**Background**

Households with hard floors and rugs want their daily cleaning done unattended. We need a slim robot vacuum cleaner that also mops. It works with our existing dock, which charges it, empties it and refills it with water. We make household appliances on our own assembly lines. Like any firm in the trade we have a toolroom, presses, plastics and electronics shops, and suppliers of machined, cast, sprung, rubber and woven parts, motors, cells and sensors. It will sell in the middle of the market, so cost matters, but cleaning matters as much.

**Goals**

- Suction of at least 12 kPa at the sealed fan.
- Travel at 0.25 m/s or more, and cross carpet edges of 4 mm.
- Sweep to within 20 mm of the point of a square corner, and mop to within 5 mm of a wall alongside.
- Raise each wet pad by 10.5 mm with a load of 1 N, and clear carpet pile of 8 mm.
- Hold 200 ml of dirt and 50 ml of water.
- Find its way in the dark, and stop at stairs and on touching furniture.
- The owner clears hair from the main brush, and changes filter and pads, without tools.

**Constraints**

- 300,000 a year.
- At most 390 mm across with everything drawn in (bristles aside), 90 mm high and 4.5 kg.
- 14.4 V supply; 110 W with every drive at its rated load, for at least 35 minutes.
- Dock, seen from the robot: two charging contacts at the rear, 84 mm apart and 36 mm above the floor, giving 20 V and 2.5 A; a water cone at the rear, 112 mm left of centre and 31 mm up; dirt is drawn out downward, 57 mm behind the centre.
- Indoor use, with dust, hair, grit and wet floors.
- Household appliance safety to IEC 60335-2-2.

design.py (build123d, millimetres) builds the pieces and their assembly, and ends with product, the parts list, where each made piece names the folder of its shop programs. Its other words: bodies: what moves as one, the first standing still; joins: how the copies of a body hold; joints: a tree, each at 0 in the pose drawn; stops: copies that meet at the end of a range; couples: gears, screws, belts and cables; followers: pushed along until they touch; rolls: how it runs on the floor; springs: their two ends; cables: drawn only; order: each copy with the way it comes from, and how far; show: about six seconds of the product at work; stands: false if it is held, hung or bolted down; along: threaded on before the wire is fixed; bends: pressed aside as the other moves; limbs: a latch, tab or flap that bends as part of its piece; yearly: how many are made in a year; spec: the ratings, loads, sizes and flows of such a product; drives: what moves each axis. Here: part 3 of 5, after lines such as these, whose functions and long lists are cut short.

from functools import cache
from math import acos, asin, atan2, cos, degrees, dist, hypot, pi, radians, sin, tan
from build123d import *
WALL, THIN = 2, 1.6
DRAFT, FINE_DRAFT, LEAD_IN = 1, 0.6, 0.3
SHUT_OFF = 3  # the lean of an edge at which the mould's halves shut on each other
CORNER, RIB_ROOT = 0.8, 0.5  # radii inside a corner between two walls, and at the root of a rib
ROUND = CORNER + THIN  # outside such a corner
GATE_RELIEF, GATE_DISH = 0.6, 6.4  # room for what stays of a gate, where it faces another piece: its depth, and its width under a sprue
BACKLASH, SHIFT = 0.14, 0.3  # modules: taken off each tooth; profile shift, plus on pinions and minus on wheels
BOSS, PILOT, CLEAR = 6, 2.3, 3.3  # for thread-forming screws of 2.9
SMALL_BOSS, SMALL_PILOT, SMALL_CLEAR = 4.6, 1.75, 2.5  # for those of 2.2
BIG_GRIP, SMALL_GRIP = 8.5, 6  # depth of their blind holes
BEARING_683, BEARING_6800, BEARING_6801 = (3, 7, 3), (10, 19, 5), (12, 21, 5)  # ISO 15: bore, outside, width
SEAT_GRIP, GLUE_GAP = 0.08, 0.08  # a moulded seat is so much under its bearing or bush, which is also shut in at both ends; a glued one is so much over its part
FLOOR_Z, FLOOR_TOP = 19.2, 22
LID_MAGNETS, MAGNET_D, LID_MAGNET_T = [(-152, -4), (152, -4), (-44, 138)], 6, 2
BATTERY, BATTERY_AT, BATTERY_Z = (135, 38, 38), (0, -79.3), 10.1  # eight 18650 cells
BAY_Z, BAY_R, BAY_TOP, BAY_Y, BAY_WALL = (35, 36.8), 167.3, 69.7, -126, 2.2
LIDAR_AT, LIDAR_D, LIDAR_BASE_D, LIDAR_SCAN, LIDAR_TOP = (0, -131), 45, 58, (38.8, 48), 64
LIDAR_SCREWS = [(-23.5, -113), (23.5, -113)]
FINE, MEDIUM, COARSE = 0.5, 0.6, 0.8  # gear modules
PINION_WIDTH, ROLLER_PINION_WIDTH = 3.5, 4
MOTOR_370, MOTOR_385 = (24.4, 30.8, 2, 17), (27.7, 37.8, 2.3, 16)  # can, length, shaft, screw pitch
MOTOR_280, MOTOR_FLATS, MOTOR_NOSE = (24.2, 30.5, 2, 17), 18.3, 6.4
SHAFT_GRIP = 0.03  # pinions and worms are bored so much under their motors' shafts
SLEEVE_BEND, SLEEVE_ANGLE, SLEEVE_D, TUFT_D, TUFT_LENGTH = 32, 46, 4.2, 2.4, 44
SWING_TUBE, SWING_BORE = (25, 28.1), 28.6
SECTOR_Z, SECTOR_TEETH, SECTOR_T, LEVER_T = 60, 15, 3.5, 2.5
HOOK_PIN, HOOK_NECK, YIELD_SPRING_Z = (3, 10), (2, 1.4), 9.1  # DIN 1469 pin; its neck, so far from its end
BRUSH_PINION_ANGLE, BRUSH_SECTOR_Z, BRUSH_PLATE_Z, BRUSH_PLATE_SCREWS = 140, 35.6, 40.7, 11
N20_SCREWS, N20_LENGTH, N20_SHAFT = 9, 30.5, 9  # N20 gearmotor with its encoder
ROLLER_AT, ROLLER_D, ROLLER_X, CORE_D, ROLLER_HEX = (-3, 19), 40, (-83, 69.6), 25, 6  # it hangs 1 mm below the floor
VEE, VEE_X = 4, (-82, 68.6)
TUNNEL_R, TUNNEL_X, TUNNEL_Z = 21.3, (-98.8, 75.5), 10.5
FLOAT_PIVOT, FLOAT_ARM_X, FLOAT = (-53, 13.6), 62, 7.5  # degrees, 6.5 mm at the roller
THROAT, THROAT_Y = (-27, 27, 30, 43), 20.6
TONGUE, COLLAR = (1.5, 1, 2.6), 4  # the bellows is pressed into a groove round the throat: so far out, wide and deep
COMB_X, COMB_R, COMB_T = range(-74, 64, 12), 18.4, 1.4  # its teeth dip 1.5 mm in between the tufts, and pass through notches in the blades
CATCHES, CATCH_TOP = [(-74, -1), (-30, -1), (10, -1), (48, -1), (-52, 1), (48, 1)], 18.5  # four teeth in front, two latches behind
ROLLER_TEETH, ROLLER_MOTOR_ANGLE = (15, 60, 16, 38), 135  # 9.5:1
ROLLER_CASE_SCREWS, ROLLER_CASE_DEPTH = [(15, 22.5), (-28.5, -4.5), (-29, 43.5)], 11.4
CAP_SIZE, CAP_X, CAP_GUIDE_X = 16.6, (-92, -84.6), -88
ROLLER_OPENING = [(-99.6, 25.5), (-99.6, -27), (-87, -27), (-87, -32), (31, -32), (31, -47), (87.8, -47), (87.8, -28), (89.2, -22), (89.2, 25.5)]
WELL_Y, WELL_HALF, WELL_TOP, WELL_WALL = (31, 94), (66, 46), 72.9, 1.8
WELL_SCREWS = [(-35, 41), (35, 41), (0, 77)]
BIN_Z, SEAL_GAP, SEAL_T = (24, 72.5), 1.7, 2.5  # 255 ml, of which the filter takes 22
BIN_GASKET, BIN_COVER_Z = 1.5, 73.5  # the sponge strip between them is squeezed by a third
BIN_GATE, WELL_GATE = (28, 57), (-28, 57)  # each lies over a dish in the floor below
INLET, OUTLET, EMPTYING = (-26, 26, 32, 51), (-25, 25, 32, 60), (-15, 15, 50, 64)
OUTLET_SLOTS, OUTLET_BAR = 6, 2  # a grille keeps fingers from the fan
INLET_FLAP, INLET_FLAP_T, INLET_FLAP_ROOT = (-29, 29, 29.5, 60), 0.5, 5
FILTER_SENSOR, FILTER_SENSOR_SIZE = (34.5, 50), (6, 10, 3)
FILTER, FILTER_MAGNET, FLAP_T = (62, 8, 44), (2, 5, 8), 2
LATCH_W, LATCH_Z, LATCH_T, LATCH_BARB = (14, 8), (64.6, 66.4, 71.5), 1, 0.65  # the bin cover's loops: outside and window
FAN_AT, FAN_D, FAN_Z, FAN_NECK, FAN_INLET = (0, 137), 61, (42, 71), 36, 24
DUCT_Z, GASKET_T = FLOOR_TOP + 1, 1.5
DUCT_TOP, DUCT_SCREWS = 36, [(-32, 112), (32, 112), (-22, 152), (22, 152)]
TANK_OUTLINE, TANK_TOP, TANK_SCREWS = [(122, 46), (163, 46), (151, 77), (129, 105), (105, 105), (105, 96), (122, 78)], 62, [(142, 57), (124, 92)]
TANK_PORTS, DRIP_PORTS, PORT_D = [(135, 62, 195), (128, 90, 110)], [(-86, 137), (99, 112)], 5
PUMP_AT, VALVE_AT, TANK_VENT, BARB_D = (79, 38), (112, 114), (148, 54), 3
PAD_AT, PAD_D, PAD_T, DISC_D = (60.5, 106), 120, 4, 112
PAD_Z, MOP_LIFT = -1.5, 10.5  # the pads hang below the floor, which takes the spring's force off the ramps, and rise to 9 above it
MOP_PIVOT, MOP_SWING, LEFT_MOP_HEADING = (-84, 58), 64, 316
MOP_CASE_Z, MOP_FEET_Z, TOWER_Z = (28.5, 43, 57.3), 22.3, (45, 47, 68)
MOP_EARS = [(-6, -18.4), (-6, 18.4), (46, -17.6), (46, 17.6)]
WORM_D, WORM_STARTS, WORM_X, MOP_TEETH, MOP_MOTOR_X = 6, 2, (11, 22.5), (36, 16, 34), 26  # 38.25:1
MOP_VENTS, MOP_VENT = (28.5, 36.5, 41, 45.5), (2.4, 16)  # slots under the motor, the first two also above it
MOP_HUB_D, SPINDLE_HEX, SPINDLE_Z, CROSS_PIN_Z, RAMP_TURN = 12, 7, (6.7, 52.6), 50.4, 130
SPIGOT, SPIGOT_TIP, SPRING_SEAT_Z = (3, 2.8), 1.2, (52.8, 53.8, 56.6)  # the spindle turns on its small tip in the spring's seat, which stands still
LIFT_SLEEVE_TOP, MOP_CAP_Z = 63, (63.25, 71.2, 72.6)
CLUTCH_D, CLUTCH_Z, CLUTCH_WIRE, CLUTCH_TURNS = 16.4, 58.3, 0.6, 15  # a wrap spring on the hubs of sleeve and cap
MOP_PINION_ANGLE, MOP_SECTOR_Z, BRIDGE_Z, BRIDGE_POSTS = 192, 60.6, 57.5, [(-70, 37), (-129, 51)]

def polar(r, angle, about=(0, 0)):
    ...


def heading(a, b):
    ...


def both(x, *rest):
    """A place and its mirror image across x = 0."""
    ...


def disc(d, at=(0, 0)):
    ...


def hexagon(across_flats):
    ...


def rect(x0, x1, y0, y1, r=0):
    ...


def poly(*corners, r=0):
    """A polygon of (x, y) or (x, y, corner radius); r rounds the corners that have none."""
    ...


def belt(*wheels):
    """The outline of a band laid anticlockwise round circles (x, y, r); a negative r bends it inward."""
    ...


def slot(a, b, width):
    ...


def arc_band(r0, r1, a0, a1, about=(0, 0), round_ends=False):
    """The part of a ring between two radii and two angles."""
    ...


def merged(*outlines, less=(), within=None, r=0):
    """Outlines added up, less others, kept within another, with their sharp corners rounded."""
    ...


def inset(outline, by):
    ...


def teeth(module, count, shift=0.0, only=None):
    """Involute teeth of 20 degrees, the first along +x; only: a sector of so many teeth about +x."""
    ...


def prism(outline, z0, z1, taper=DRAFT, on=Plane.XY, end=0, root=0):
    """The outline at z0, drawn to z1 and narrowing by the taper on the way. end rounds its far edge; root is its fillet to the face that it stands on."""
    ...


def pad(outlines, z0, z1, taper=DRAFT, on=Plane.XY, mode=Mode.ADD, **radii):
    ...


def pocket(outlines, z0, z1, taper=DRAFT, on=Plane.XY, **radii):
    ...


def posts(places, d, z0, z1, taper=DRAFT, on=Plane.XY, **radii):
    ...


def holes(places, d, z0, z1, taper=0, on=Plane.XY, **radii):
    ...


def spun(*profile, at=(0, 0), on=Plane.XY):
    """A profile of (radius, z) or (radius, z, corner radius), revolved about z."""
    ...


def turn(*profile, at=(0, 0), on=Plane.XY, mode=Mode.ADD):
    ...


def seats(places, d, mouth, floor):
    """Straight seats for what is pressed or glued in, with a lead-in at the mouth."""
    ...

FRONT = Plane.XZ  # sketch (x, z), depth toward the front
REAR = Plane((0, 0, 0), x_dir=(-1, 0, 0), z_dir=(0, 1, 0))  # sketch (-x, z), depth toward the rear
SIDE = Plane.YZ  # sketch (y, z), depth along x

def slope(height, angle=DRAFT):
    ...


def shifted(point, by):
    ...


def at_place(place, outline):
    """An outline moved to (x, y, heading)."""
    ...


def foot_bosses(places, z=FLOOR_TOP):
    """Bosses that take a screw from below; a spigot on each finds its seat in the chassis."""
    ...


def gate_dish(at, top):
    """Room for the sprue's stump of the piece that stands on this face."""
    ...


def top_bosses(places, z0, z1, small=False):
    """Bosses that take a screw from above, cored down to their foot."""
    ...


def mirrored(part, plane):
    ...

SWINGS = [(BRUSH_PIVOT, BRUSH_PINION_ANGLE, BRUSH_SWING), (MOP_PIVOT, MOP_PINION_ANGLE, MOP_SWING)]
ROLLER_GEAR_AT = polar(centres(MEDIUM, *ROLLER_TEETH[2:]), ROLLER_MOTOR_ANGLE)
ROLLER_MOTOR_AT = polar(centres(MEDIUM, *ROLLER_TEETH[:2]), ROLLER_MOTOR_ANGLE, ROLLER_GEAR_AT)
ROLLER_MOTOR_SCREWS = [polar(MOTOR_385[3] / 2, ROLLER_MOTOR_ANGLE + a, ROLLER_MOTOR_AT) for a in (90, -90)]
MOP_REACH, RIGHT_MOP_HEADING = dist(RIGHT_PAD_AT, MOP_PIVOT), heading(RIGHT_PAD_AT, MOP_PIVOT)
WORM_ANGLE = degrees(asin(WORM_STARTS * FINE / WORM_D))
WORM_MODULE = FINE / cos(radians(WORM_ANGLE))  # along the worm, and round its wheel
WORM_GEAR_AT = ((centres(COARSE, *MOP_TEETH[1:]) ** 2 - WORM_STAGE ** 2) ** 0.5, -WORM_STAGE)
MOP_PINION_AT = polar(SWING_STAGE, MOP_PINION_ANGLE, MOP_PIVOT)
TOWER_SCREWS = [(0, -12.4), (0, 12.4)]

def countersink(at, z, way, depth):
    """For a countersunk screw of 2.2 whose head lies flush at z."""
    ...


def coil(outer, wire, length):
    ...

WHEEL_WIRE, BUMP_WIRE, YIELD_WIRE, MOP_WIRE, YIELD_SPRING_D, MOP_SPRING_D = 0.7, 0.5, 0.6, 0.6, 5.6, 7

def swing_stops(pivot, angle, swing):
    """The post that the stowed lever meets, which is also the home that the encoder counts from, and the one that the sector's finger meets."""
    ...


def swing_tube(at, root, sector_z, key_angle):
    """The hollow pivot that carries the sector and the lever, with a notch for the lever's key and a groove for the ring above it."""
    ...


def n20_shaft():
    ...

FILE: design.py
SWING_PLATE_T, SWING_PLATE_HOLES = 1.5, [(4.2, 0), (1.8, -N20_SCREWS / 2), (1.8, N20_SCREWS / 2), (SMALL_CLEAR, -BRUSH_PLATE_SCREWS), (SMALL_CLEAR, BRUSH_PLATE_SCREWS)]
SWING_PLATE = (-4.5, 4.5, -BRUSH_PLATE_SCREWS - 3.5, BRUSH_PLATE_SCREWS + 3.5)


def make_swing_motor_plate():
    with BuildPart() as part:
        pad(rect(*SWING_PLATE, 3.5), 0, SWING_PLATE_T, 0)
        pocket([disc(d, (0, y)) for d, y in SWING_PLATE_HOLES], 0, SWING_PLATE_T, 0)
    return part.part


def tunnel(r, x0, x1):
    y, z = ROLLER_AT
    section = merged(belt((y, z, r), (y, z - 30, r + 0.8)), within=rect(-60, 60, TUNNEL_Z, 80))
    return prism(section, x0 - 1, x1 + 1, 0, SIDE) & prism(rect(x0, x1, -60, 60), TUNNEL_Z, 60, FINE_DRAFT)


def throat():
    x0, x1, z0, z1 = THROAT
    return prism(rect(x0 - 0.2, x1 + 0.2, z0 - 0.2, z1 + 0.2, 3), THROAT_Y + 20, ROLLER_AT[0] - 1, FINE_DRAFT, REAR)


def round_throat(out, up=0.0):
    """The throat's outline, so far out and so far up."""
    x0, x1, z0, z1 = THROAT
    return rect(x0 - out, x1 + out, z0 - out + up, z1 + out + up, 3 + out)


def throat_groove():
    out, width, depth = TONGUE
    return prism(merged(round_throat(out + width - 0.05), less=[round_throat(out + 0.05)]), THROAT_Y - depth, THROAT_Y + 2, 0, REAR)


def bearing_window():
    y, z = ROLLER_AT
    return prism(belt((y, z, 11.5), (y, z - 30, 12.2)), TUNNEL_X[1] - 3, TUNNEL_X[1] + 1, 0, SIDE)


def catch_y(side, out=0.0):
    return ROLLER_AT[0] + side * (TUNNEL_R + 3.7 + out)


def housing_holes():
    """(outline, from x, to x) of the holes across the roller housing."""
    pin, end = disc(2.96, FLOAT_PIVOT), TUNNEL_X[1]
    return [(pin, -FLOAT_ARM_X - 4, -FLOAT_ARM_X + 3), (pin, FLOAT_ARM_X + 4, FLOAT_ARM_X - 3),
            *[(disc(SMALL_PILOT, shifted(ROLLER_AT, at)), end + 1, end - 5) for at in ROLLER_CASE_SCREWS[:2]]]


def make_roller_housing():
    (y, z), (x0, x1), outer = ROLLER_AT, TUNNEL_X, TUNNEL_R + 1.8
    arm_top = FLOOR_Z - slope(ROLLER_OPENING[3][1] - FLOAT_PIVOT[0], FLOAT)
    with BuildPart() as part:
        add(tunnel(outer, x0, x1))
        pad(rect(THROAT[0] - 3.2, THROAT[1] + 3.2, y - 3.5, THROAT_Y - 1, 1), TUNNEL_Z, THROAT[3] + 2.2, FINE_DRAFT)
        pad(rect(THROAT[0] - COLLAR - 0.4, THROAT[1] + COLLAR + 0.4, THROAT_Y - 5.5, THROAT_Y + 0.3, 0.8), TUNNEL_Z, THROAT[3] + COLLAR, FINE_DRAFT)
        pad([rect(x1 - 4.5, x1, y + 6, y + 22, 0.5)], TUNNEL_Z, z + ROLLER_CASE_SCREWS[0][1] + 3, FINE_DRAFT)
        pad([rect(x1 - 4.4, x1, y + ROLLER_CASE_SCREWS[1][0] - 3, y - 20, 0.5)], TUNNEL_Z, z + ROLLER_CASE_SCREWS[1][1] + 3, FINE_DRAFT)
        pad([rect(x - 2.1, x + 2.1, FLOAT_PIVOT[0] - 3.3, y - 21, 0.5) for x, _ in both(FLOAT_ARM_X, 0)], TUNNEL_Z, arm_top, FINE_DRAFT)
        pad([rect(x - 4, x + 4, y + side * 21, catch_y(side)) for x, side in CATCHES], TUNNEL_Z, CATCH_TOP, FINE_DRAFT)
        add(tunnel(TUNNEL_R, x0 + 1.8, x1 - 1.8), mode=Mode.SUBTRACT)
        fillet([edge for edge in part.edges(Select.LAST) if edge.bounding_box().size.Z > 1], CORNER)
        add([throat(), throat_groove(), bearing_window()], mode=Mode.SUBTRACT)
        # the end cap's guide, and the V-shaped comb
        room, half = tunnel(TUNNEL_R + 0.9, x0 + 0.9, x1), CAP_SIZE / 2
        guides = [prism(rect(x0, CAP_GUIDE_X, y + side * half, y + side * (half + 2)), 44, TUNNEL_Z + 0.5, FINE_DRAFT) for side in (1, -1)]
        guides += [prism(rect(x0, CAP_GUIDE_X, y - 0.9, y + 0.9), 44, z + half + 0.1, FINE_DRAFT)]
        add([guide & room for guide in guides])
        fillet(part.edges(Select.NEW), RIB_ROOT)
        comb = [prism(rect(x - COMB_T / 2, x + COMB_T / 2, y - 9.5 - abs(x + 8) / 18, y - 5.5 - abs(x + 8) / 18), 44, 30, FINE_DRAFT) for x in COMB_X]
        add([(tooth & room) - prism(disc(2 * COMB_R, ROLLER_AT), x0, x1, 0, SIDE) for tooth in comb])
        for face, a, b in housing_holes():
            pocket(face, a, b, 0, SIDE)
    return part.part


GUARD_Z, MOUTH_Z, MOUTH_HALF, MOUTH_LEAN, HOOK_T, BARB = TUNNEL_Z - 1.8, 4.5, 15.8, 45, 1.2, 0.7
HOOK_W, WINDOW_DEPTH = 6.6, 0.95  # at a hook's root; its window reaches so far under the catch


def barb_window(x, side):
    """Beside a latch it is long, and leaves a torsion bar on which the finger tab rocks the hook."""
    half = 13 if side > 0 else HOOK_W / 2
    return rect(x - half, x + half, catch_y(side, 0.2), catch_y(side, -WINDOW_DEPTH))


def trough(half, top, x0, x1):
    y, wide = ROLLER_AT[0], half + slope(top - MOUTH_Z, MOUTH_LEAN)
    return prism(poly((y - wide, top), (y - half, MOUTH_Z), (y + half, MOUTH_Z), (y + wide, top)), x0, x1, 0, SIDE) & prism(rect(x0, x1, -60, 60), top, MOUTH_Z)


def guard_mouth():
    return trough(MOUTH_HALF, TUNNEL_Z, ROLLER_X[0] - 0.5, TUNNEL_X[1] - 3.4) + prism(disc(22.6, ROLLER_AT), TUNNEL_X[1] - 5, TUNNEL_X[1] - 0.1, 0, SIDE)


def make_roller_guard():
    (y, z), (x0, x1) = ROLLER_AT, TUNNEL_X
    with BuildPart() as part:
        pad(rect(x0, x1 - 0.1, catch_y(-1, HOOK_T + 0.1), catch_y(1, HOOK_T + 0.1), 2), GUARD_Z, TUNNEL_Z, 0)
        add(trough(MOUTH_HALF + 2.5, GUARD_Z, ROLLER_X[0] - 3, x1 - 0.1))
        add(guard_mouth(), mode=Mode.SUBTRACT)
        for x, side in CATCHES:
            hook = [(0.2, TUNNEL_Z), (0.1 + HOOK_T, TUNNEL_Z), (HOOK_T - 0.02, CATCH_TOP + 3), (0.3, CATCH_TOP + 3), (0.2 - BARB, CATCH_TOP + 0.6), (0.2 - BARB, CATCH_TOP + 0.05), (0.11, CATCH_TOP + 0.05)]
            add(prism(poly(*[(catch_y(side, out), h) for out, h in hook]), x - 4, x + 4, 0, SIDE) & prism(rect(x - HOOK_W / 2, x + HOOK_W / 2, -40, 40), TUNNEL_Z, 30, SHUT_OFF))
        pocket([barb_window(*catch) for catch in CATCHES], GUARD_Z, TUNNEL_Z, 0)
        pad([rect(x - 5, x + 5, catch_y(1, 0.25), catch_y(1, HOOK_T + 0.1)) for x, side in CATCHES if side > 0], GUARD_Z, GUARD_Z - 2.8)  # finger tabs of the latches
        pad(rect(x0 + 2.3, CAP_X[0] - 0.1, y - 0.9, y + 0.9), TUNNEL_Z, z + 3, FINE_DRAFT)  # keeps the roller in its socket
    return part.part


LIP_SIZE = (VEE_X[1] - VEE_X[0], 10, 1)


def make_guard_lip():
    with BuildPart() as part:
        pad(rect(0, LIP_SIZE[0], 0, LIP_SIZE[1], 1), 0, LIP_SIZE[2], 0)
    return part.part


def vee(thickness):
    """The V of a blade or bristle row, seen along its radius."""
    (a, b), middle = VEE_X, sum(VEE_X) / 2
    line = [(-VEE, a), (VEE, middle), (-VEE, b)]
    return poly(*[(x + thickness / 2, z) for x, z in line], *[(x - thickness / 2, z) for x, z in line[::-1]])


def fin(thickness, root_d, tip_d):
    return prism(vee(thickness), 5, 25, 0, FRONT) & spun((root_d / 2, -100), (tip_d / 2, -100), (tip_d / 2, 100), (root_d / 2, 100))


def make_roller_blade():
    with BuildPart() as part:
        add(fin(1.8, CORE_D - 1.4, ROLLER_D))
        pocket([rect(-25, 1.6 - COMB_R, x - COMB_T, x + COMB_T, 0.5) for x in COMB_X], -10, 10, 0, SIDE)
    return part.part


def core_bore():
    lead_in = prism(disc(CORE_D - 1.8), ROLLER_X[0], ROLLER_X[0] + 1.2, 45)  # the plug's gate lies in it
    return lead_in + prism(disc(CORE_D - 4), ROLLER_X[0], ROLLER_X[1] - WALL, FINE_DRAFT) + prism(disc(2.8), ROLLER_X[1] - WALL, TUNNEL_X[1] - 1, FINE_DRAFT)


def make_roller_core():
    with BuildPart() as part:
        posts([(0, 0)], CORE_D, *ROLLER_X, 0)
        pad(hexagon(ROLLER_HEX), ROLLER_X[1], TUNNEL_X[1] + 0.2, FINE_DRAFT)
        add([core_bore(), *[Rot(0, 0, a) * make_roller_blade() for a in (0, 180)]], mode=Mode.SUBTRACT)
    return part.part

def make_roller_plug():
    end = ROLLER_X[0]
    with BuildPart() as part:
        posts([(0, 0)], CORE_D - 4, end, end + 8, FINE_DRAFT)
        turn((3.2, end + 1.8), (8.7, end + 1.8), (8.8, end + 8), (3.1, end + 8), mode=Mode.SUBTRACT)
        turn((0, end), (2.6, end), (2.6, CAP_X[1]), (2.15, CAP_X[1] - 0.4), (0, CAP_X[1] - 0.4))
        holes([(0, 0)], 2.96, CAP_X[1] - 0.4, end + 8)
    return part.part


FELT = (10, 16, 1.5)


def make_felt_ring():
    with BuildPart() as part:
        turn((FELT[0] / 2, 0), (FELT[1] / 2, 0), (FELT[1] / 2, FELT[2]), (FELT[0] / 2, FELT[2]))
    return part.part


def make_end_cap():
    (back, face), half = CAP_X, CAP_SIZE / 2
    with BuildPart() as part:
        pad(rect(-half, half, -half, half, 2), face, back, FINE_DRAFT)
        pocket(rect(-half + THIN, half - THIN, -half + THIN, half - THIN, 1), back, face - THIN, FINE_DRAFT)
        posts([(0, 0)], 10.4, face - THIN, back, FINE_DRAFT)
        seats([(0, 0)], BEARING_683[1] - SEAT_GRIP, face, face - 3.4)  # for a 683 bearing
        holes([(0, 0)], 5.4, face - 3.4, back + 1.2)
    return part.part


def roller_case_outline(grow=0.0):
    return belt((0, 0, 14.2 + grow), (*ROLLER_GEAR_AT, 20.6 + grow), (*ROLLER_MOTOR_AT, 12.8 + grow), (*ROLLER_GEAR_AT, 20.6 + grow))


def roller_case_ears():
    return [slot(at, polar(9, heading(at, ROLLER_GEAR_AT), at), 5.6) for at in ROLLER_CASE_SCREWS]


ROLLER_GEAR_TOP = ROLLER_CASE_DEPTH - THIN - GATE_RELIEF


def make_roller_gear_plate():
    with BuildPart() as part:
        pad(merged(roller_case_outline(), *roller_case_ears()), 0, THIN, 0)
        posts([(0, 0)], 22.6, 0, THIN - 6, FINE_DRAFT)
        posts(ROLLER_CASE_SCREWS[2:], SMALL_BOSS, 0, -5, FINE_DRAFT)
        seats([(0, 0)], BEARING_6800[1] - SEAT_GRIP, THIN, THIN - 5)  # for a 6800 bearing
        holes([(0, 0)], 16.5, THIN - 5, THIN - 6)
        holes([ROLLER_GEAR_AT], 2.97, 0, THIN)
        holes([ROLLER_MOTOR_AT], 10.2, 0, THIN)
        holes(ROLLER_MOTOR_SCREWS, 2.8, 0, THIN)
        holes(ROLLER_CASE_SCREWS[:2], SMALL_CLEAR, 0, THIN)
        holes(ROLLER_CASE_SCREWS[2:], SMALL_PILOT, THIN, -5, FINE_DRAFT)
    return part.part


def make_roller_gear_cover():
    roof = ROLLER_CASE_DEPTH - THIN
    with BuildPart() as part:
        pad(roller_case_outline(), THIN, ROLLER_CASE_DEPTH, end=ROUND)
        pad(roller_case_ears(), THIN, 4.6, 0)
        pocket(roller_case_outline(-1.5), THIN, roof, end=CORNER)
        posts([ROLLER_GEAR_AT], 6.5, ROLLER_CASE_DEPTH, 13.2, root=CORNER)
        posts([ROLLER_GEAR_AT], 6.5, roof, ROLLER_GEAR_TOP + 0.2, 0)  # the gear runs against this collar, and its gate beside it
        holes([ROLLER_GEAR_AT], 3.05, ROLLER_GEAR_TOP, 12.1)
        holes(ROLLER_CASE_SCREWS, SMALL_CLEAR, THIN, 4.6)
    return part.part


def make_roller_pinion():
    with BuildPart() as part:
        pad(teeth(MEDIUM, ROLLER_TEETH[0], SHIFT), 0, ROLLER_PINION_WIDTH, 0)
        holes([(0, 0)], MOTOR_385[2] - SHAFT_GRIP, 0, ROLLER_PINION_WIDTH)
    return part.part


def make_roller_gear():
    with BuildPart() as part:
        pad(teeth(MEDIUM, ROLLER_TEETH[2], SHIFT), THIN + 0.2, 6.3, 0)
        pad(teeth(MEDIUM, ROLLER_TEETH[1], -SHIFT), 6.3, ROLLER_GEAR_TOP, 0)
        holes([(0, 0)], 3.15, 0, ROLLER_CASE_DEPTH)
    return part.part


def make_roller_socket():
    mouth = THIN - 5.8
    with BuildPart() as part:
        pad(teeth(MEDIUM, ROLLER_TEETH[3], -SHIFT), THIN + 0.4, 5.9, 0)
        posts([(0, 0)], 12, THIN + 0.4, THIN, 0)
        posts([(0, 0)], 10.04, THIN, mouth, 0)
        turn((0, 5.9), (8.6, 5.9), (8.3, 4), (0, 4), mode=Mode.SUBTRACT)
        pocket(hexagon(ROLLER_HEX + 0.25), mouth, 2, FINE_DRAFT)
    return part.part


def well_outline(by=0.0, ends=None):
    """The bin well's rim, or an outline so far inside it: by at the sides, ends at the front and the rear."""
    ends = by if ends is None else ends
    (front, rear), (wide, narrow) = WELL_Y, WELL_HALF
    half = lambda y: wide + (narrow - wide) * (y - front) / (rear - front) - by * 1.04
    return poly(*[(side * half(y), y) for side, y in ((1, front + ends), (1, rear - ends), (-1, rear - ends), (-1, front + ends))], r=10 - by)


def well_y(end, z, depth=0.0):
    """Where the well's front (0) or rear (1) face lies at a height, or a face so far inside it."""
    return WELL_Y[end] + (1 - 2 * end) * (slope(WELL_TOP - z) + depth)


def air_window(size, y0, y1):
    return prism(rect(*size, 3), y0, y1, 0, REAR)


def emptying_port():
    x0, x1, y0, y1 = EMPTYING
    return rect(x0 - 4, x1 + 4, y0 - 8, y1 + 4, 3)


def outlet_grille():
    x0, x1, z0, z1 = OUTLET
    pitch = (x1 - x0 + OUTLET_BAR) / OUTLET_SLOTS
    return [air_window((x0 + k * pitch, x0 + (k + 1) * pitch - OUTLET_BAR, z0, z1), WELL_Y[1] - 8, WELL_Y[1] + 6) for k in range(OUTLET_SLOTS)]


def inlet_window():
    return air_window(INLET, WELL_Y[0] - 7, WELL_Y[0] + 9)


def make_bin_well():
    floor = FLOOR_TOP + WELL_WALL
    with BuildPart() as part:
        pad(well_outline(), WELL_TOP, FLOOR_TOP, end=CORNER + WELL_WALL)
        pocket(well_outline(WELL_WALL), WELL_TOP, floor, end=CORNER)
        pocket(emptying_port(), FLOOR_TOP, floor, 0)
        gate_dish(BIN_GATE, floor)
        add([inlet_window(), *outlet_grille(), *[countersink(at, floor, -1, WELL_WALL) for at in WELL_SCREWS]], mode=Mode.SUBTRACT)
    return part.part


BIN_SIDE, BIN_END = WELL_WALL + 0.4, WELL_WALL + SEAL_GAP


def bin_windows():
    return [inlet_window(), air_window(OUTLET, well_y(1, BIN_Z[0], BIN_END + THIN + 1), 100)]


def latch_y(end, out):
    """So far outside the bin's rim, at its front (0) or rear (1)."""
    return WELL_Y[end] + (1 - 2 * end) * (BIN_END - out)


def latch_window(end, inner, top=LATCH_Z[2]):
    return prism(rect(-LATCH_W[1] / 2, LATCH_W[1] / 2, LATCH_Z[1], top), latch_y(end, inner), latch_y(end, 3), 0, REAR)


def make_bin():
    (low, high), (width, depth, _) = BIN_Z, FILTER
    floor, back = low + THIN, well_y(1, low + THIN, BIN_END + THIN)
    with BuildPart() as part:
        pad(well_outline(BIN_SIDE, BIN_END), high, low, end=ROUND)
        pocket(well_outline(BIN_SIDE + THIN, BIN_END + THIN), high, floor, end=CORNER)
        # the filter slides down between two guides
        for side in (1, -1):
            x = side * (width / 2 + 0.1)
            guide = poly((x, back + 1.5), (x, back - depth - 0.1, RIB_ROOT), (x - side * 3, back - depth - 0.1), (x - side * 3, back - depth - 2.1), (x + side * 2, back - depth - 2.1), (x + side * 2, back + 1.5))
            add(prism(guide, floor, floor + 30, FINE_DRAFT) & prism(well_outline(BIN_SIDE + 0.8, BIN_END + 0.8), high, low))
            fillet(part.edges(Select.NEW), RIB_ROOT)
        barb, tip, half = LATCH_Z[1] + 0.2, 0.1 + LATCH_BARB, LATCH_W[1] / 2 - 0.3
        pad([poly(*[(latch_y(end, out), z) for out, z in ((-0.5, barb), (tip, barb), (tip, barb + 0.6), (-0.5, barb + 3.6))]) for end in (0, 1)], -half, half, 0, SIDE)
        pocket(rect(*EMPTYING, 3), low, floor, 0)
        add(bin_windows(), mode=Mode.SUBTRACT)
    return part.part


def make_bin_cover():
    rim, middle = BIN_COVER_Z, sum(WELL_Y) / 2 - 6
    with BuildPart() as part:
        pad(well_outline(BIN_SIDE, BIN_END), rim, rim + THIN, 0)
        pad(well_outline(BIN_SIDE + THIN + 0.15, BIN_END + THIN + 0.15), rim, rim - 3.7, root=RIB_ROOT)  # its spigot also keeps the filter down
        pocket(well_outline(BIN_SIDE + THIN + 1.5, BIN_END + THIN + 1.5), rim - 3.7, rim, end=CORNER)
        for end in (0, 1):  # in the well the loops have no room to open, so the bin is lifted by its cover
            pad(rect(-LATCH_W[0] / 2, LATCH_W[0] / 2, latch_y(end, -1), latch_y(end, 0.1 + LATCH_T)), rim, rim + THIN, 0)
            pad(rect(-LATCH_W[0] / 2, LATCH_W[0] / 2, latch_y(end, 0.1), latch_y(end, 0.1 + LATCH_T)), rim, LATCH_Z[0], FINE_DRAFT)
            add(latch_window(end, 0), mode=Mode.SUBTRACT)
        grips = [slot((x, middle - 6), (x, middle + 6), 14) for x in (-14, 14)]
        pad([inset(grip, -THIN) for grip in grips], rim, rim - 8, 5, end=ROUND, root=CORNER)
        pocket(grips, rim + THIN, rim - 8 + THIN, 5, end=CORNER, root=ROUND)
    return part.part


def make_bin_gasket():
    with BuildPart() as part:
        pad(well_outline(BIN_SIDE + 0.05, BIN_END + 0.05), 0, BIN_GASKET, 0)
        pocket(well_outline(BIN_SIDE + 0.05 + BIN_GASKET, BIN_END + 0.05 + BIN_GASKET), 0, BIN_GASKET, 0)
    return part.part


def inlet_flap_outline():
    """About the line on which it bends; above that it is stuck to the bin."""
    x0, x1, z0, z1 = INLET_FLAP
    return x0, x1, z0 - z1 + INLET_FLAP_ROOT, INLET_FLAP_ROOT, 2


def make_inlet_flap():
    """The air lifts it; when the fan stops, it falls shut and keeps the dirt in."""
    with BuildPart() as part:
        pad(rect(*inlet_flap_outline()), 0, INLET_FLAP_T, 0)
    return part.part


FLAP = (EMPTYING[0] - 3, EMPTYING[1] + 3, EMPTYING[2] - 7, EMPTYING[3] + 3)


def make_emptying_flap():
    with BuildPart() as part:
        pad(rect(*FLAP, 3), 0, FLAP_T, 0)
    return part.part


def seal_outlines(window):
    """(x0, x1, y0, y1, corner radius) of a foam seal's outside and inside, about its window's middle."""
    x, y = (window[1] - window[0]) / 2, (window[3] - window[2]) / 2
    return (-x - 4, x + 4, -y - 4, y + 4, 6), (-x, x, -y, y, 3)


def seal(window):
    outer, inner = seal_outlines(window)
    with BuildPart() as part:
        pad(rect(*outer), 0, SEAL_T, 0)
        pocket(rect(*inner), 0, SEAL_T, 0)
    return part.part


def make_inlet_seal():
    return seal(INLET)


def make_outlet_seal():
    return seal(OUTLET)


BELLOWS_WALL, BELLOWS_CROWN, BELLOWS_LEAN, BELLOWS_RISE, BELLOWS_FOOT = 1, 1.7, 1.8, 1.6, 1.8


def make_bellows():
    """Three thin walls of soft rubber (30 Shore A), folded into one another, lead from the tongue in the throat to the foot on the well. Each is wider above than below,
    so that the throat can rise 9.4 mm within them; their 26 mm of length take that with about 6 N."""
    (out, width, depth), half = TONGUE, BELLOWS_WALL / 2
    face, well = THROAT_Y + 0.1, well_y(0, sum(THROAT[2:]) / 2)
    lean = lambda k, by=0.0: round_throat(out + width / 2 + (k + 1) // 2 * BELLOWS_LEAN + k // 2 * BELLOWS_CROWN + by, (k + 1) // 2 * BELLOWS_RISE)
    ends = [face + 0.4, well - 2, well - 2, face + 1.4, face + 1.4, well - 0.4]  # y at both ends of each wall
    with BuildPart() as part:
        for k in (4, 2, 0):
            for by, mode in ((half, Mode.ADD), (-half, Mode.SUBTRACT)):
                loft([REAR.offset(ends[n]) * lean(n, by) for n in (k, k + 1)], ruled=True, mode=mode)
        for k, way in ((1, 1), (3, -1)):
            pad(merged(lean(k + 1, half), less=[lean(k, -half)]), ends[k], ends[k] + way * BELLOWS_WALL, 0, REAR)
        pad(merged(round_throat(out + width), less=[round_throat(out)]), ends[0], THROAT_Y - depth + 0.2, 0, REAR)
        foot = prism(merged(lean(5, BELLOWS_FOOT), less=[lean(5, -half)]), ends[5] - 1, well + 1, 0, REAR)
        add(foot - prism(well_outline(), WELL_TOP, FLOOR_TOP))
    return part.part


DUCT_FRONT, CHUTE_TOP = well_y(1, DUCT_Z, -SEAL_GAP), OUTLET[3] + 6
GASKET = [(side * x, y) for side, way in ((1, 1), (-1, -1)) for x, y in [(33.4, DUCT_FRONT - 1), (39, 112), (28.8, 157.4), (10, 162)][::way]]
# The gasket is a frame under the duct's wall, and the chassis is the duct's floor
GASKET_WINDOW = [(side * x, y) for side, way in ((1, 1), (-1, -1)) for x, y in [(25.5, DUCT_FRONT + 4), (25.5, 112), (18.5, 145), (8, 156)][::way]]
GASKET_HOLE = 7


def make_fan_duct():
    chute_back = FAN_AT[1] - FAN_D / 2 - 0.3
    low = belt((-26, DUCT_FRONT + 4.2, 4), (26, DUCT_FRONT + 4.2, 4), (26, 112, 4), (*FAN_AT, 24), (-26, 112, 4))
    chute = rect(-30.5, 30.5, DUCT_FRONT, chute_back, 3.5)
    with BuildPart() as part:
        pad(low, DUCT_Z, DUCT_TOP, end=ROUND)
        pad(chute, DUCT_Z, CHUTE_TOP, end=ROUND)
        fillet(part.edges().filter_by(Axis.X).sort_by_distance((0, chute_back, DUCT_TOP))[0], CORNER)
        posts([FAN_AT], FAN_NECK + 9.4 + 2 * CORNER, DUCT_TOP, DUCT_TOP - THIN)
        posts([FAN_AT], FAN_NECK + 9.4, DUCT_TOP, DUCT_TOP + 4, root=CORNER)
        foot_bosses(DUCT_SCREWS, DUCT_Z)
        pocket(inset(low, THIN), DUCT_Z, DUCT_TOP - THIN, end=CORNER)
        pocket(inset(chute, THIN), DUCT_Z, CHUTE_TOP - THIN, end=CORNER)
        holes([FAN_AT], FAN_NECK + 6, DUCT_TOP + 4, DUCT_TOP, DRAFT, end=CORNER)
        holes([FAN_AT], FAN_INLET + 4, DUCT_TOP - THIN, DUCT_TOP)
        add(air_window(OUTLET, DUCT_FRONT - 1, DUCT_FRONT + 4), mode=Mode.SUBTRACT)
    return part.part


def make_duct_gasket():
    with BuildPart() as part:
        pad(poly(*GASKET, r=3), 0, GASKET_T, 0)
        pocket(poly(*GASKET_WINDOW, r=3), 0, GASKET_T, 0)
        holes(DUCT_SCREWS, GASKET_HOLE, 0, GASKET_T)
    return part.part


def make_fan_mount():
    r, top, squeeze = FAN_NECK / 2, FAN_Z[0], 0.4
    with BuildPart() as part:
        turn((FAN_INLET / 2 + 1, DUCT_TOP), (r + 2.95, DUCT_TOP, CORNER), (r + 3.02, DUCT_TOP + 4), (r + 5, DUCT_TOP + 4), (r + 5, top), (r - squeeze, top), (r - squeeze, DUCT_TOP + 2), (FAN_INLET / 2 + 1, DUCT_TOP + 2))
    return part.part


FAN_PAD, EXHAUST_FOAM, EXHAUST_FOAM_AT = (14, 30, 3), (19, 44, 8), (48, 149.8)  # the foam stands clear of the fan, so that the jet spreads before it


def make_fan_pad():
    with BuildPart() as part:
        turn((FAN_PAD[0] / 2, 0), (FAN_PAD[1] / 2, 0), (FAN_PAD[1] / 2, FAN_PAD[2]), (FAN_PAD[0] / 2, FAN_PAD[2]))
    return part.part


def make_exhaust_foam():
    x, y, t = EXHAUST_FOAM
    with BuildPart() as part:
        pad(rect(-x / 2, x / 2, -y / 2, y / 2, 2), 0, t, 0)
    return part.part


def tank_outline():
    return poly(*TANK_OUTLINE, r=5)


def make_water_tank():
    with BuildPart() as part:
        pad(tank_outline(), TANK_TOP, FLOOR_TOP)
        pocket(inset(tank_outline(), THIN), TANK_TOP, FLOOR_TOP + THIN)
        foot_bosses(TANK_SCREWS)
    return part.part


def make_tank_lid():
    ports = [port[:2] for port in TANK_PORTS]
    with BuildPart() as part:
        pad(tank_outline(), TANK_TOP, TANK_TOP + THIN, 0)
        pad(inset(tank_outline(), THIN), TANK_TOP, TANK_TOP - 2.5)
        pocket(inset(tank_outline(), THIN + 1.3), TANK_TOP - 2.5, TANK_TOP)
        posts(ports[:1], PORT_D + 3.4, TANK_TOP, FLOOR_TOP + 4, FINE_DRAFT)  # the pump's dip tube
        holes(ports[:1], PORT_D - 1, TANK_TOP, FLOOR_TOP + 4, FINE_DRAFT)
        seats(ports, PORT_D, TANK_TOP + THIN, TANK_TOP - 1.4)
        holes([TANK_VENT], 3, TANK_TOP, TANK_TOP + THIN)
    return part.part


def mop_outline():
    return belt((0, 0, 16.8), (*WORM_GEAR_AT, 11.9), (32.6, -20.3, -5), (MOP_REACH, 0, 15))


def mop_ears():
    return [slot(at, (at[0] * 0.95 + 0.5, at[1] * 0.85), SMALL_BOSS + 0.4) for at in MOP_EARS]


def flat_can():
    return merged(disc(MOTOR_280[0]), within=rect(-20, 20, -MOTOR_FLATS / 2, MOTOR_FLATS / 2))


def motor_cradle(wall_z):
    """Ribs from a case's floor or roof to the joint, which hold the motor by its flats."""
    joint, length = MOP_CASE_Z[1], MOTOR_280[1]
    room = prism(inset(mop_outline(), 0.8), joint, wall_z)
    ribs = [rect(MOP_MOTOR_X + x - 0.8, MOP_MOTOR_X + x + 0.8, -20, 20) for x in (7, length - 5)]
    ribs += [rect(MOP_MOTOR_X - 1.7, MOP_MOTOR_X, -5.8, 5.8), rect(MOP_MOTOR_X + length, MOP_MOTOR_X + length + 1.7, -5, 5)]
    add([prism(rib, wall_z, joint, FINE_DRAFT) & room for rib in ribs])
    fillet(edges(Select.NEW).filter_by(lambda edge: abs(edge.center().Z - joint) > 0.1), RIB_ROOT)
    pocket(Pos(0, joint) * flat_can(), MOP_MOTOR_X, MOP_MOTOR_X + length, 0, SIDE)
    holes([(0, joint)], MOTOR_NOSE + 0.1, MOP_MOTOR_X - 3, MOP_MOTOR_X + length + 3, 0, SIDE)


def mop_vents(places):
    width, length = MOP_VENT
    return [rect(x - width / 2, x + width / 2, -length / 2, length / 2, 1) for x in places]


MOP_BEARING_Z, MOP_SEAL_Z, MOP_BUSH_Z, MOP_GEAR_Z = 28, 24, 40, (33.5, 38)


def make_mop_case():
    low, joint, _ = MOP_CASE_Z
    floor, seat_top = low + 1.5, MOP_BEARING_Z + 5
    with BuildPart() as part:
        pad(mop_outline(), joint, low, end=ROUND)
        pad(mop_ears(), joint, MOP_FEET_Z, FINE_DRAFT)
        pocket(inset(mop_outline(), THIN), joint, floor, end=CORNER)
        motor_cradle(floor)
        posts([(0, 0)], 24.4, floor, seat_top, root=CORNER)
        posts([(0, 0)], 24.4, low, MOP_SEAL_Z, 15, root=CORNER)
        posts([WORM_GEAR_AT], 6.5, floor, seat_top + 0.1, 0, root=CORNER)
        posts([(MOP_REACH, 0)], 7.6, low, MOP_FEET_Z, root=CORNER)
        seats([(0, 0)], BEARING_6801[1] - SEAT_GRIP, seat_top, MOP_BEARING_Z)  # for a 6801 bearing
        seats([(0, 0)], 17.8, MOP_SEAL_Z, MOP_SEAL_Z + 3)  # for a 12 x 18 x 3 lip seal
        holes([(0, 0)], 17, MOP_SEAL_Z, MOP_BEARING_Z)
        seats([WORM_GEAR_AT], 2.97, seat_top + 0.1, low + 1)
        holes([(MOP_REACH, 0)], 4.15, MOP_FEET_Z, low, FINE_DRAFT)
        holes(MOP_EARS, SMALL_PILOT, joint, joint - 9, FINE_DRAFT)
        holes(MOP_EARS, SMALL_PILOT, MOP_FEET_Z, MOP_FEET_Z + 9, FINE_DRAFT)
        pocket(mop_vents(MOP_VENTS), low, floor, 0)
    return part.part


def make_mop_cover():
    _, joint, top = MOP_CASE_Z
    roof, (under, floor, tower) = top - THIN, TOWER_Z
    with BuildPart() as part:
        pad(mop_outline(), joint, top, end=THIN)
        pad(mop_ears(), joint, joint + THIN, 0)
        posts([(MOP_REACH, 0)], SWING_BORE + 0.6, roof, top)  # the shoulder under the bridge
        pocket(inset(mop_outline(), THIN), joint, roof, end=CORNER)
        motor_cradle(roof)
        posts([(0, 0)], 20.9, roof, under + 0.4, FINE_DRAFT, root=CORNER)
        posts([(0, 0)], 21.5, top, tower, FINE_DRAFT, root=CORNER)
        posts([(0, 0)], 17.4, under + 0.4, MOP_BUSH_Z, FINE_DRAFT)
        posts([WORM_GEAR_AT], 6.6, roof, under + 0.3, FINE_DRAFT, root=CORNER)
        top_bosses(TOWER_SCREWS, top, tower, small=True)
        holes([(0, 0)], 18.4, tower, CLUTCH_Z - 0.2, FINE_DRAFT)
        holes([(0, 0)], 17.25, CLUTCH_Z - 0.2, floor, FINE_DRAFT)
        seats([(0, 0)], 14 - SEAT_GRIP, MOP_BUSH_Z, under)  # for a 12 x 14 x 5 bush
        holes([(0, 0)], 12.6, under, floor)
        holes([WORM_GEAR_AT], 3.15, under + 0.3, MOP_CASE_Z[0] + 21.1, FINE_DRAFT)
        holes([WORM_GEAR_AT], 3.4, top, MOP_CASE_Z[0] + 22.7, DRAFT)
        holes(MOP_EARS, SMALL_CLEAR, joint, joint + THIN)
        plug_window = merged(disc(SWING_TUBE[0] - 2.4, (MOP_REACH, 0)), within=rect(MOP_MOTOR_X + MOTOR_280[1] + 2, 80, -20, 20), r=1)
        pocket([plug_window, *mop_vents(MOP_VENTS[:2])], roof, top, 0)
        swing_tube((MOP_REACH, 0), top, MOP_SECTOR_Z, MOP_PINION_ANGLE - RIGHT_MOP_HEADING)
    return part.part


def make_mop_cap():
    (plug, seat, top), tower, hub = MOP_CAP_Z, TOWER_Z[2], CLUTCH_D / 2
    with BuildPart() as part:
        pad(merged(disc(21.2), slot(*TOWER_SCREWS, 5.4)), tower, tower + THIN, 0)
        turn((6.6, plug), (hub - LEAD_IN, plug), (hub, plug + LEAD_IN), (hub, tower - 0.6), (9.1, tower - 0.6), (9.1, tower), (6.5, tower))
        posts([(0, 0)], MOP_SPRING_D + 4, tower + THIN, top)
        holes([(0, 0)], MOP_SPRING_D + 0.8, tower, seat, DRAFT)
        holes(TOWER_SCREWS, SMALL_CLEAR, tower, tower + THIN)
    return part.part


WORM_LEAD, WORM_LENGTH, WORM_ROOT, WORM_TIP, WORM_GAP = WORM_STARTS * pi * WORM_MODULE, WORM_X[1] - WORM_X[0], WORM_D - 2.5 * FINE, WORM_D + 2 * FINE, 0.4
WORM_WHEEL_W, WORM_WHEEL_TIP = 4, WORM_MODULE * MOP_TEETH[0] + 2 * FINE
WORM_LAND, WORM_RELIEF = 4, 2.1  # only the land grips, so that pressing doesn't buckle the shaft


def make_worm():
    """Two starts, right-handed; WORM_GAP is the groove's width at its root."""
    root, past = WORM_ROOT / 2, WORM_TIP / 2 + 0.1
    flare = WORM_GAP / 2 + slope(past - root, 20)
    groove = sweep_turn(Plane.XZ * poly((root, -WORM_GAP / 2), (past, -flare), (past, flare), (root, WORM_GAP / 2)))
    with BuildPart() as part:
        posts([(0, 0)], WORM_TIP, 0, WORM_LENGTH, 0)
        for k in range(-WORM_STARTS, WORM_STARTS * int(WORM_LENGTH / WORM_LEAD + 1) + 1):
            add(Pos(0, 0, k * WORM_LEAD / WORM_STARTS) * groove, mode=Mode.SUBTRACT)
        holes([(0, 0)], MOTOR_280[2] - SHAFT_GRIP, 0, WORM_LENGTH)
        holes([(0, 0)], WORM_RELIEF, WORM_LAND, WORM_LENGTH)
    return part.part


def sweep_turn(section):
    with BuildPart() as part:
        with BuildLine() as path:
            Helix(WORM_LEAD, WORM_LEAD, WORM_D / 2)
        sweep(section, path.line, is_frenet=True)
    return part.part


def worm_gear(wheel):
    """The wheel, with its hub and the pinion under it."""
    low, joint = MOP_BEARING_Z + 5.3, MOP_CASE_Z[1]
    under, top = joint - WORM_WHEEL_W / 2, joint + WORM_WHEEL_W / 2
    with BuildPart() as part:
        pad(teeth(COARSE, MOP_TEETH[1]), MOP_GEAR_Z[1] + 0.2, low, FINE_DRAFT)
        posts([(0, 0)], 14.7, under, MOP_GEAR_Z[1] + 0.2)
        add(wheel)
        posts([(0, 0)], 6.4, top, TOWER_Z[0] + 0.1, 0)
        turn((3.3, top), (5.7, top), (5.5, joint - 3), (3.5, joint - 3), mode=Mode.SUBTRACT)
        holes([(0, 0)], 3.4, low, TOWER_Z[0] + 0.1, FINE_DRAFT)
    return part.part


def make_worm_gear():
    """The wheel's teeth are right-handed helices at the worm's lead angle."""
    pitch_r, half = WORM_MODULE * MOP_TEETH[0] / 2, WORM_WHEEL_W / 2
    outline = teeth(WORM_MODULE, MOP_TEETH[0])
    with BuildPart() as wheel:
        loft([Pos(0, 0, MOP_CASE_Z[1] + z) * Rot(0, 0, degrees(slope(z, WORM_ANGLE) / pitch_r)) * outline for z in (-half, half)], ruled=True)
    return worm_gear(wheel.part)


def make_mop_gear():
    low, high = MOP_GEAR_Z
    with BuildPart() as part:
        pad(teeth(COARSE, MOP_TEETH[2]), low, high, 0)
        turn((7.4, high), (10.6, high), (10.4, low + 2.2, CORNER), (7.5, low + 2.2, CORNER), mode=Mode.SUBTRACT)
        posts([(0, 0)], 14.6, low, MOP_BEARING_Z + 5, 40, root=CORNER)
        posts([(0, 0)], MOP_HUB_D + 0.04, MOP_BEARING_Z + 5, MOP_BEARING_Z + 2.6, 0)
        posts([(0, 0)], MOP_HUB_D + 0.04, MOP_BEARING_Z + 2.6, MOP_SEAL_Z, 0.8)
        posts([(0, 0)], 13.6, high, MOP_BUSH_Z - 0.2, 0, root=RIB_ROOT)
        posts([(0, 0)], MOP_HUB_D - 0.06, MOP_BUSH_Z - 0.2, TOWER_Z[0], FINE_DRAFT)
        pocket(hexagon(SPINDLE_HEX + 0.4), MOP_SEAL_Z, low, FINE_DRAFT)
        pocket(hexagon(SPINDLE_HEX + 0.44), TOWER_Z[0], low, FINE_DRAFT)
    return part.part


def make_mop_spindle():
    r, top, tip = SPIGOT[0] / 2, SPINDLE_Z[1], SPINDLE_Z[1] + SPIGOT[1]
    with BuildPart() as part:
        pad(hexagon(SPINDLE_HEX), *SPINDLE_Z, 0)
        turn((0, top), (r, top), (r, tip - r + SPIGOT_TIP / 2), (SPIGOT_TIP / 2, tip), (0, tip))
        holes([(0, CROSS_PIN_Z)], 2, -5, 5, 0, FRONT)
    return part.part


def make_spring_seat():
    (low, flange, top), bore, tip = SPRING_SEAT_Z, SPIGOT[0] / 2 + 0.1, SPINDLE_Z[1] + SPIGOT[1]
    inside, outside = MOP_SPRING_D / 2 - MOP_WIRE - 0.2, MOP_SPRING_D / 2 + 0.3
    with BuildPart() as part:
        turn((bore + 0.03, low), (outside, low), (outside, flange), (inside, flange), (inside - 0.05, top, 0.4), (0, top), (0, tip), (bore, tip))
    return part.part


@cache
def make_right_lift_sleeve():
    """Two ramps rise anticlockwise from under the cross pin, which lies along y, each to a stop."""
    floor, inner, outer, pin = TOWER_Z[1] + 0.05, 4.4, 6.9, 13
    start, turn_up = CROSS_PIN_Z - 1.36, RAMP_TURN + pin
    section = lambda a: Rot(0, 0, a) * Plane.XZ.location * rect(inner - 0.5, outer + 0.4, floor + 0.5, start + MOP_LIFT * a / RAMP_TURN)
    with BuildPart() as ramp:
        loft([section(a) for a in range(-6, turn_up + 13, 12)])
    with BuildPart() as part:
        posts([(0, 0)], 16.7, floor, CLUTCH_Z - 0.3, FINE_DRAFT)
        posts([(0, 0)], CLUTCH_D, CLUTCH_Z - 0.3, LIFT_SLEEVE_TOP, 0)
        holes([(0, 0)], 2 * outer, LIFT_SLEEVE_TOP, start, FINE_DRAFT)
        for a in (90, 270):
            add(Rot(0, 0, a) * ramp.part)
            pad(arc_band(inner - 0.4, outer + 0.6, a + turn_up - 1, a + 180 - pin), start, LIFT_SLEEVE_TOP - 1, FINE_DRAFT)
        holes([(0, 0)], 2 * inner + 0.3, LIFT_SLEEVE_TOP, floor, FINE_DRAFT)
    return part.part


def make_left_lift_sleeve():
    return mirrored(make_right_lift_sleeve(), Plane.YZ)


def make_mop_disc():
    base, top, socket = PAD_Z + PAD_T, PAD_Z + PAD_T + WALL, SPINDLE_Z[0]
    with BuildPart() as part:
        posts([(0, 0)], DISC_D, base, top + 1.5)
        holes([(0, 0)], DISC_D - 3.4, top + 1.5, top, DRAFT, end=CORNER)
        pad([at_place((0, 0, a), rect(5, DISC_D / 2 - 1, -0.6, 0.6)) for a in range(0, 360, 45)], top, top + 1.2)
        posts([(0, 0)], 12, top, socket + 5.8, root=CORNER)
        pocket(hexagon(SPINDLE_HEX + 0.25), socket + 5.8, socket, FINE_DRAFT)
        holes([(0, 0)], MAGNET_D + GLUE_GAP, socket, socket - 3)
        pocket([arc_band(36, 52, a + 6, a + 39) for a in range(0, 360, 45)], base, top, 0)  # water drips through to the cloth
    return part.part


PAD_HOLE = 24


def make_mop_cloth():
    with BuildPart() as part:
        turn((PAD_HOLE / 2, 0), (PAD_D / 2, 0), (PAD_D / 2, PAD_T), (PAD_HOLE / 2, PAD_T))
    return part.part


def make_mop_bridge():
    screws, stops, top = [polar(N20_SCREWS / 2, MOP_PINION_ANGLE + a, MOP_PINION_AT) for a in (90, -90)], swing_stops(*SWINGS[1]), BRIDGE_Z + WALL
    arms = [belt((*MOP_PIVOT, 16.8), (stop.center().X, stop.center().Y, r)) for stop, r in zip(stops, (3, 5.4))]
    with BuildPart() as part:
        pad(merged(belt((*BRIDGE_POSTS[1], 4.6), (*MOP_PINION_AT, 8)), belt((*MOP_PINION_AT, 7.9), (*MOP_PIVOT, 17)), belt((*MOP_PIVOT, 17.1), (*BRIDGE_POSTS[0], 4.6)), *arms), BRIDGE_Z, top, 0)
        posts([MOP_PIVOT], SWING_BORE + 4, top, MOP_SECTOR_Z - 0.1)
        pad(stops, top, MOP_SECTOR_Z + SECTOR_T - 0.3, FINE_DRAFT)
        holes([MOP_PIVOT], SWING_BORE, BRIDGE_Z, MOP_SECTOR_Z)
        holes(BRIDGE_POSTS, CLEAR, BRIDGE_Z, MOP_SECTOR_Z)
        holes([MOP_PINION_AT], 4.2, BRIDGE_Z, MOP_SECTOR_Z)
        holes(screws, 1.8, BRIDGE_Z, top)
        holes(screws, 3.5, top, BRIDGE_Z + SWING_PLATE_T)
    return part.part


def pan_screw(d, length, head, height, pointed):
    tip = [(0.1 * d, -length), (d / 2, 0.8 * d - length)] if pointed else [(0.38 * d, -length), (d / 2, 0.12 * d - length)]
    with BuildPart() as part:
        turn((0, -length), *tip, (d / 2, 0), (head / 2, 0), (head / 2, height / 2), (head / 3, height), (0, height))
        pocket(merged(rect(-0.25 * head, 0.25 * head, -0.06 * head, 0.06 * head), rect(-0.06 * head, 0.06 * head, -0.25 * head, 0.25 * head)), height, height / 2, 0)
    return part.part


def make_countersunk_screw():
    with BuildPart() as part:
        turn((0, -8), (0.2, -8), (1.1, -6.4), (1.1, -1.1), (2.2, 0), (0, 0))
    return part.part


def dowel(d, length):  # ISO 2338
    with BuildPart() as part:
        turn((0, 0), (0.4 * d, 0), (d / 2, d / 10), (d / 2, length - d / 10), (0.4 * d, length), (0, length))
    return part.part


def make_hook_pin():  # DIN 1469
    (d, length), (neck, end) = HOOK_PIN, HOOK_NECK
    r, z = d / 2, length - end
    with BuildPart() as part:
        turn((0, 0), (0.4 * d, 0), (r, d / 10), (r, z - 0.4), (neck / 2, z - 0.4), (neck / 2, z + 0.4), (r, z + 0.4), (r, length, 0.3), (0, length))
    return part.part


def ring(bore, outside, width):
    with BuildPart() as part:
        turn((bore / 2, 0), (outside / 2, 0), (outside / 2, width), (bore / 2, width))
    return part.part


def flanged_bush(bore, outside, length, flange):
    with BuildPart() as part:
        turn((bore / 2, 0), (flange / 2, 0), (flange / 2, 1), (outside / 2, 1), (outside / 2, length), (bore / 2, length))
    return part.part


def inner_ring(bore, outside, width):
    return ring(bore, bore + 0.32 * (outside - bore), width)


def outer_ring(bore, outside, width):
    return ring(bore + 0.32 * (outside - bore) + 0.1, outside, width)


def magnet(height):
    with BuildPart() as part:
        posts([(0, 0)], MAGNET_D, 0, height, 0)
    return part.part


def make_wrap_spring():
    """Coiled to a bore of 16, and drawn as it grips its two hubs."""
    return coil(CLUTCH_D + 2 * CLUTCH_WIRE - 0.04, CLUTCH_WIRE, CLUTCH_TURNS * CLUTCH_WIRE)


def motor_can(size, nose=MOTOR_NOSE, encoder=False):
    d, length, shaft, pitch = size
    with BuildPart() as part:
        turn((0, 1.5), (nose / 2, 1.5), (nose / 2, 0), (d / 2, 0, 0.8), (d / 2, -length), (0, -length))
        if encoder:
            pad(merged(disc(d - 2), within=rect(-20, 20, -9, 20)), -length, -length - 1.6, 0)
        holes([(0, -pitch / 2), (0, pitch / 2)], 2.5, 0, -3.5)
        holes([(0, 0)], shaft + 0.1, 2, -length - 2)
    return part.part


def make_mop_motor():
    _, length, shaft, _ = MOTOR_280
    with BuildPart() as part:
        pad(flat_can(), 0, -length, 0)
        posts([(0, 0)], MOTOR_NOSE, 0, 1.5, 0)
        holes([(0, 0)], shaft + 0.1, 2, -length)
    return part.part


def motor_rotor(size, reach, encoder=False):
    _, length, shaft, _ = size
    with BuildPart() as part:
        posts([(0, 0)], shaft, -length - (5.8 if encoder else 1), reach, 0)
        if encoder:
            posts([(0, 0)], 14, -length - 2.4, -length - 4.8, 0)
    return part.part


def motor_threads(size):
    return [{"male": False, "d": 2.5, "pitch": 0.45, "from": [0, y, 0], "to": [0, y, -3.5]} for y in (-size[3] / 2, size[3] / 2)]

def make_swing_motor():
    with BuildPart() as part:
        pad(rect(-5, 5, -6, 6), 0, -9, 0)
        pad(merged(disc(12), within=rect(-5, 5, -7, 7)), -9, -24, 0)
        pad(rect(-5, 5, -6, 6, 1), -24, -26.5, 0)
        posts([(0, 0)], 9, -26.5, -N20_LENGTH, 0)
        posts([(0, 0)], 4, 0, 0.7, 0)
        holes([(0, -N20_SCREWS / 2), (0, N20_SCREWS / 2)], 1.6, 0, -2.2)
        holes([(0, 0)], 3.1, 1, -4)
    return part.part


def make_swing_motor_shaft():
    with BuildPart() as part:
        posts([(0, 0)], 3, -3.9, 2, 0)
        pad(n20_shaft(), 2, N20_SHAFT, 0)
    return part.part


def make_battery():
    x, y, z = BATTERY
    with BuildPart() as part:
        pad(rect(-y / 2, y / 2, 0, z, 9), -x / 2, x / 2, 0, SIDE)
        pad(rect(x / 2, x / 2 + 8.5, -7.5, 6.5), 1, 10, 0)  # its socket, reached when the bottom cover is off
    return part.part


FAN_OUTLET = (36, 143, 161, 43, 61)  # its mouth: x, then from and to in y and z


def make_fan():
    (low, high), (x, y0, y1, z0, z1) = FAN_Z, FAN_OUTLET
    y0, y1 = y0 - FAN_AT[1], y1 - FAN_AT[1]
    with BuildPart() as part:
        turn((0, low - 4), (FAN_NECK / 2, low - 4), (FAN_NECK / 2, low), (FAN_D / 2, low, 3), (FAN_D / 2, z1 + 2, 3), (19, z1 + 2), (18, high, 1), (0, high))
        pad(rect(y0, y1, z0, z1, 2), 0, x, 0, SIDE)
        turn((0, low - 5), (FAN_INLET / 2, low - 5), (FAN_INLET / 2, low + 2), (FAN_D / 2 - 1.6, low + 2), (FAN_D / 2 - 1.6, z1 - 1), (0, z1 - 1), mode=Mode.SUBTRACT)
        pocket(rect(y0 + 1.5, y1 - 1.5, z0 + 1.5, z1 - 1.5, 1), 0, x, 0, SIDE)
        holes([(0, 0)], 3.1, z1 - 1, high - 2)
    return part.part


def make_impeller():
    low, top = FAN_Z[0] + 2.6, FAN_OUTLET[4] - 1.6
    with BuildPart() as part:
        turn((0, low + 3), (3, low + 3), (9, top - 3), (24, top - 1.2), (24, top), (1.5, top), (1.5, FAN_Z[1] - 2.1), (0, FAN_Z[1] - 2.1))
        pad([slot(polar(10, a), polar(23, a + 45), 1) for a in range(0, 360, 40)], top - 0.5, low, 0)
    return part.part


FILTER_MAGNET_AT = Pos((FILTER[0] - FILTER_MAGNET[0]) / 2, FILTER[1] - 1 - FILTER_MAGNET[1] / 2, FILTER_SENSOR[1] - BIN_Z[0] - THIN - FILTER_MAGNET[2] / 2)


def make_filter():
    width, depth, height = FILTER
    folds = [(-width / 2 + 1 + k * (width - 2) / 24, depth - 1.5 if k % 2 else 1.5) for k in range(25)]
    with BuildPart() as part:
        pad(rect(-width / 2, width / 2, 0, depth, 1), height, 0, 0, end=CORNER)
        pocket(rect(-width / 2 + 3, width / 2 - 3, 3, height - 3), 1, -depth - 1, 0, FRONT)
        pad(poly(*[(x, y + 0.6) for x, y in folds], *[(x, y - 0.6) for x, y in folds[::-1]]), 1, height - 1, 0)
        pad(rect(-width / 2 + 1, width / 2 - 1, 0, 0.3), 1, height - 1, 0)  # the mesh that keeps hair and grit from the pleats
        add(FILTER_MAGNET_AT * slab(*FILTER_MAGNET), mode=Mode.SUBTRACT)
    return part.part


def make_bristle_row():
    with BuildPart() as part:
        add(fin(2.6, CORE_D, ROLLER_D - 0.2))
        pocket([rect(-10, 10, z - COMB_T, z + COMB_T) for z in range(COMB_X.start, COMB_X.stop, COMB_X.step // 2)], CORE_D / 2 + 1.5, 25, 0, FRONT)
    return part.part


def make_bristle_tuft():
    with BuildPart() as part:
        posts([(0, 0)], TUFT_D, -4, 6, 0)
        for x, y in ((0, 0), (-1.5, -2), (1.5, -1.8), (-1.3, 2), (1.6, 1.9), (0, -4), (0.2, 4)):
            add(Pos(x / 8, y / 8, 4) * Rot(-degrees(atan2(y, TUFT_LENGTH)), degrees(atan2(x, TUFT_LENGTH)), 0) * prism(disc(1.3), 0, TUFT_LENGTH - 4, 0))
    return part.part


def make_lidar():
    floor, (low, high) = BAY_Z[1], LIDAR_SCAN
    screws = [shifted(at, (0, -LIDAR_AT[1])) for at in LIDAR_SCREWS]
    with BuildPart() as part:
        pad(merged(disc(LIDAR_BASE_D), *[disc(7, at) for at in screws], within=rect(-40, 40, -40, 23)), floor, low - 0.3, 0)
        posts(screws, 6, floor, floor + 6.5, 0)
        pad(merged(arc_band(LIDAR_D / 2 - 1.2, LIDAR_D / 2, 50, 130)), floor, high, 0)
        posts([(0, 0)], LIDAR_D, high, LIDAR_TOP, 0)
        holes(screws, SMALL_PILOT, floor, floor + SMALL_GRIP)
        holes([(0, 0)], 6.1, high, high + 8)
    return part.part


def make_lidar_head():
    low, high = LIDAR_SCAN
    with BuildPart() as part:
        posts([(0, 0)], LIDAR_D - 3, low, high - 0.2, 0)
        posts([(0, 0)], 6, high - 0.2, high + 7.9, 0)
        for a, d in ((30, 6.5), (50, 4)):
            add(Rot(0, 0, a) * prism(disc(d, (0, (low + high) / 2)), LIDAR_D / 2, LIDAR_D / 2 - 5, 0, FRONT), mode=Mode.SUBTRACT)
    return part.part
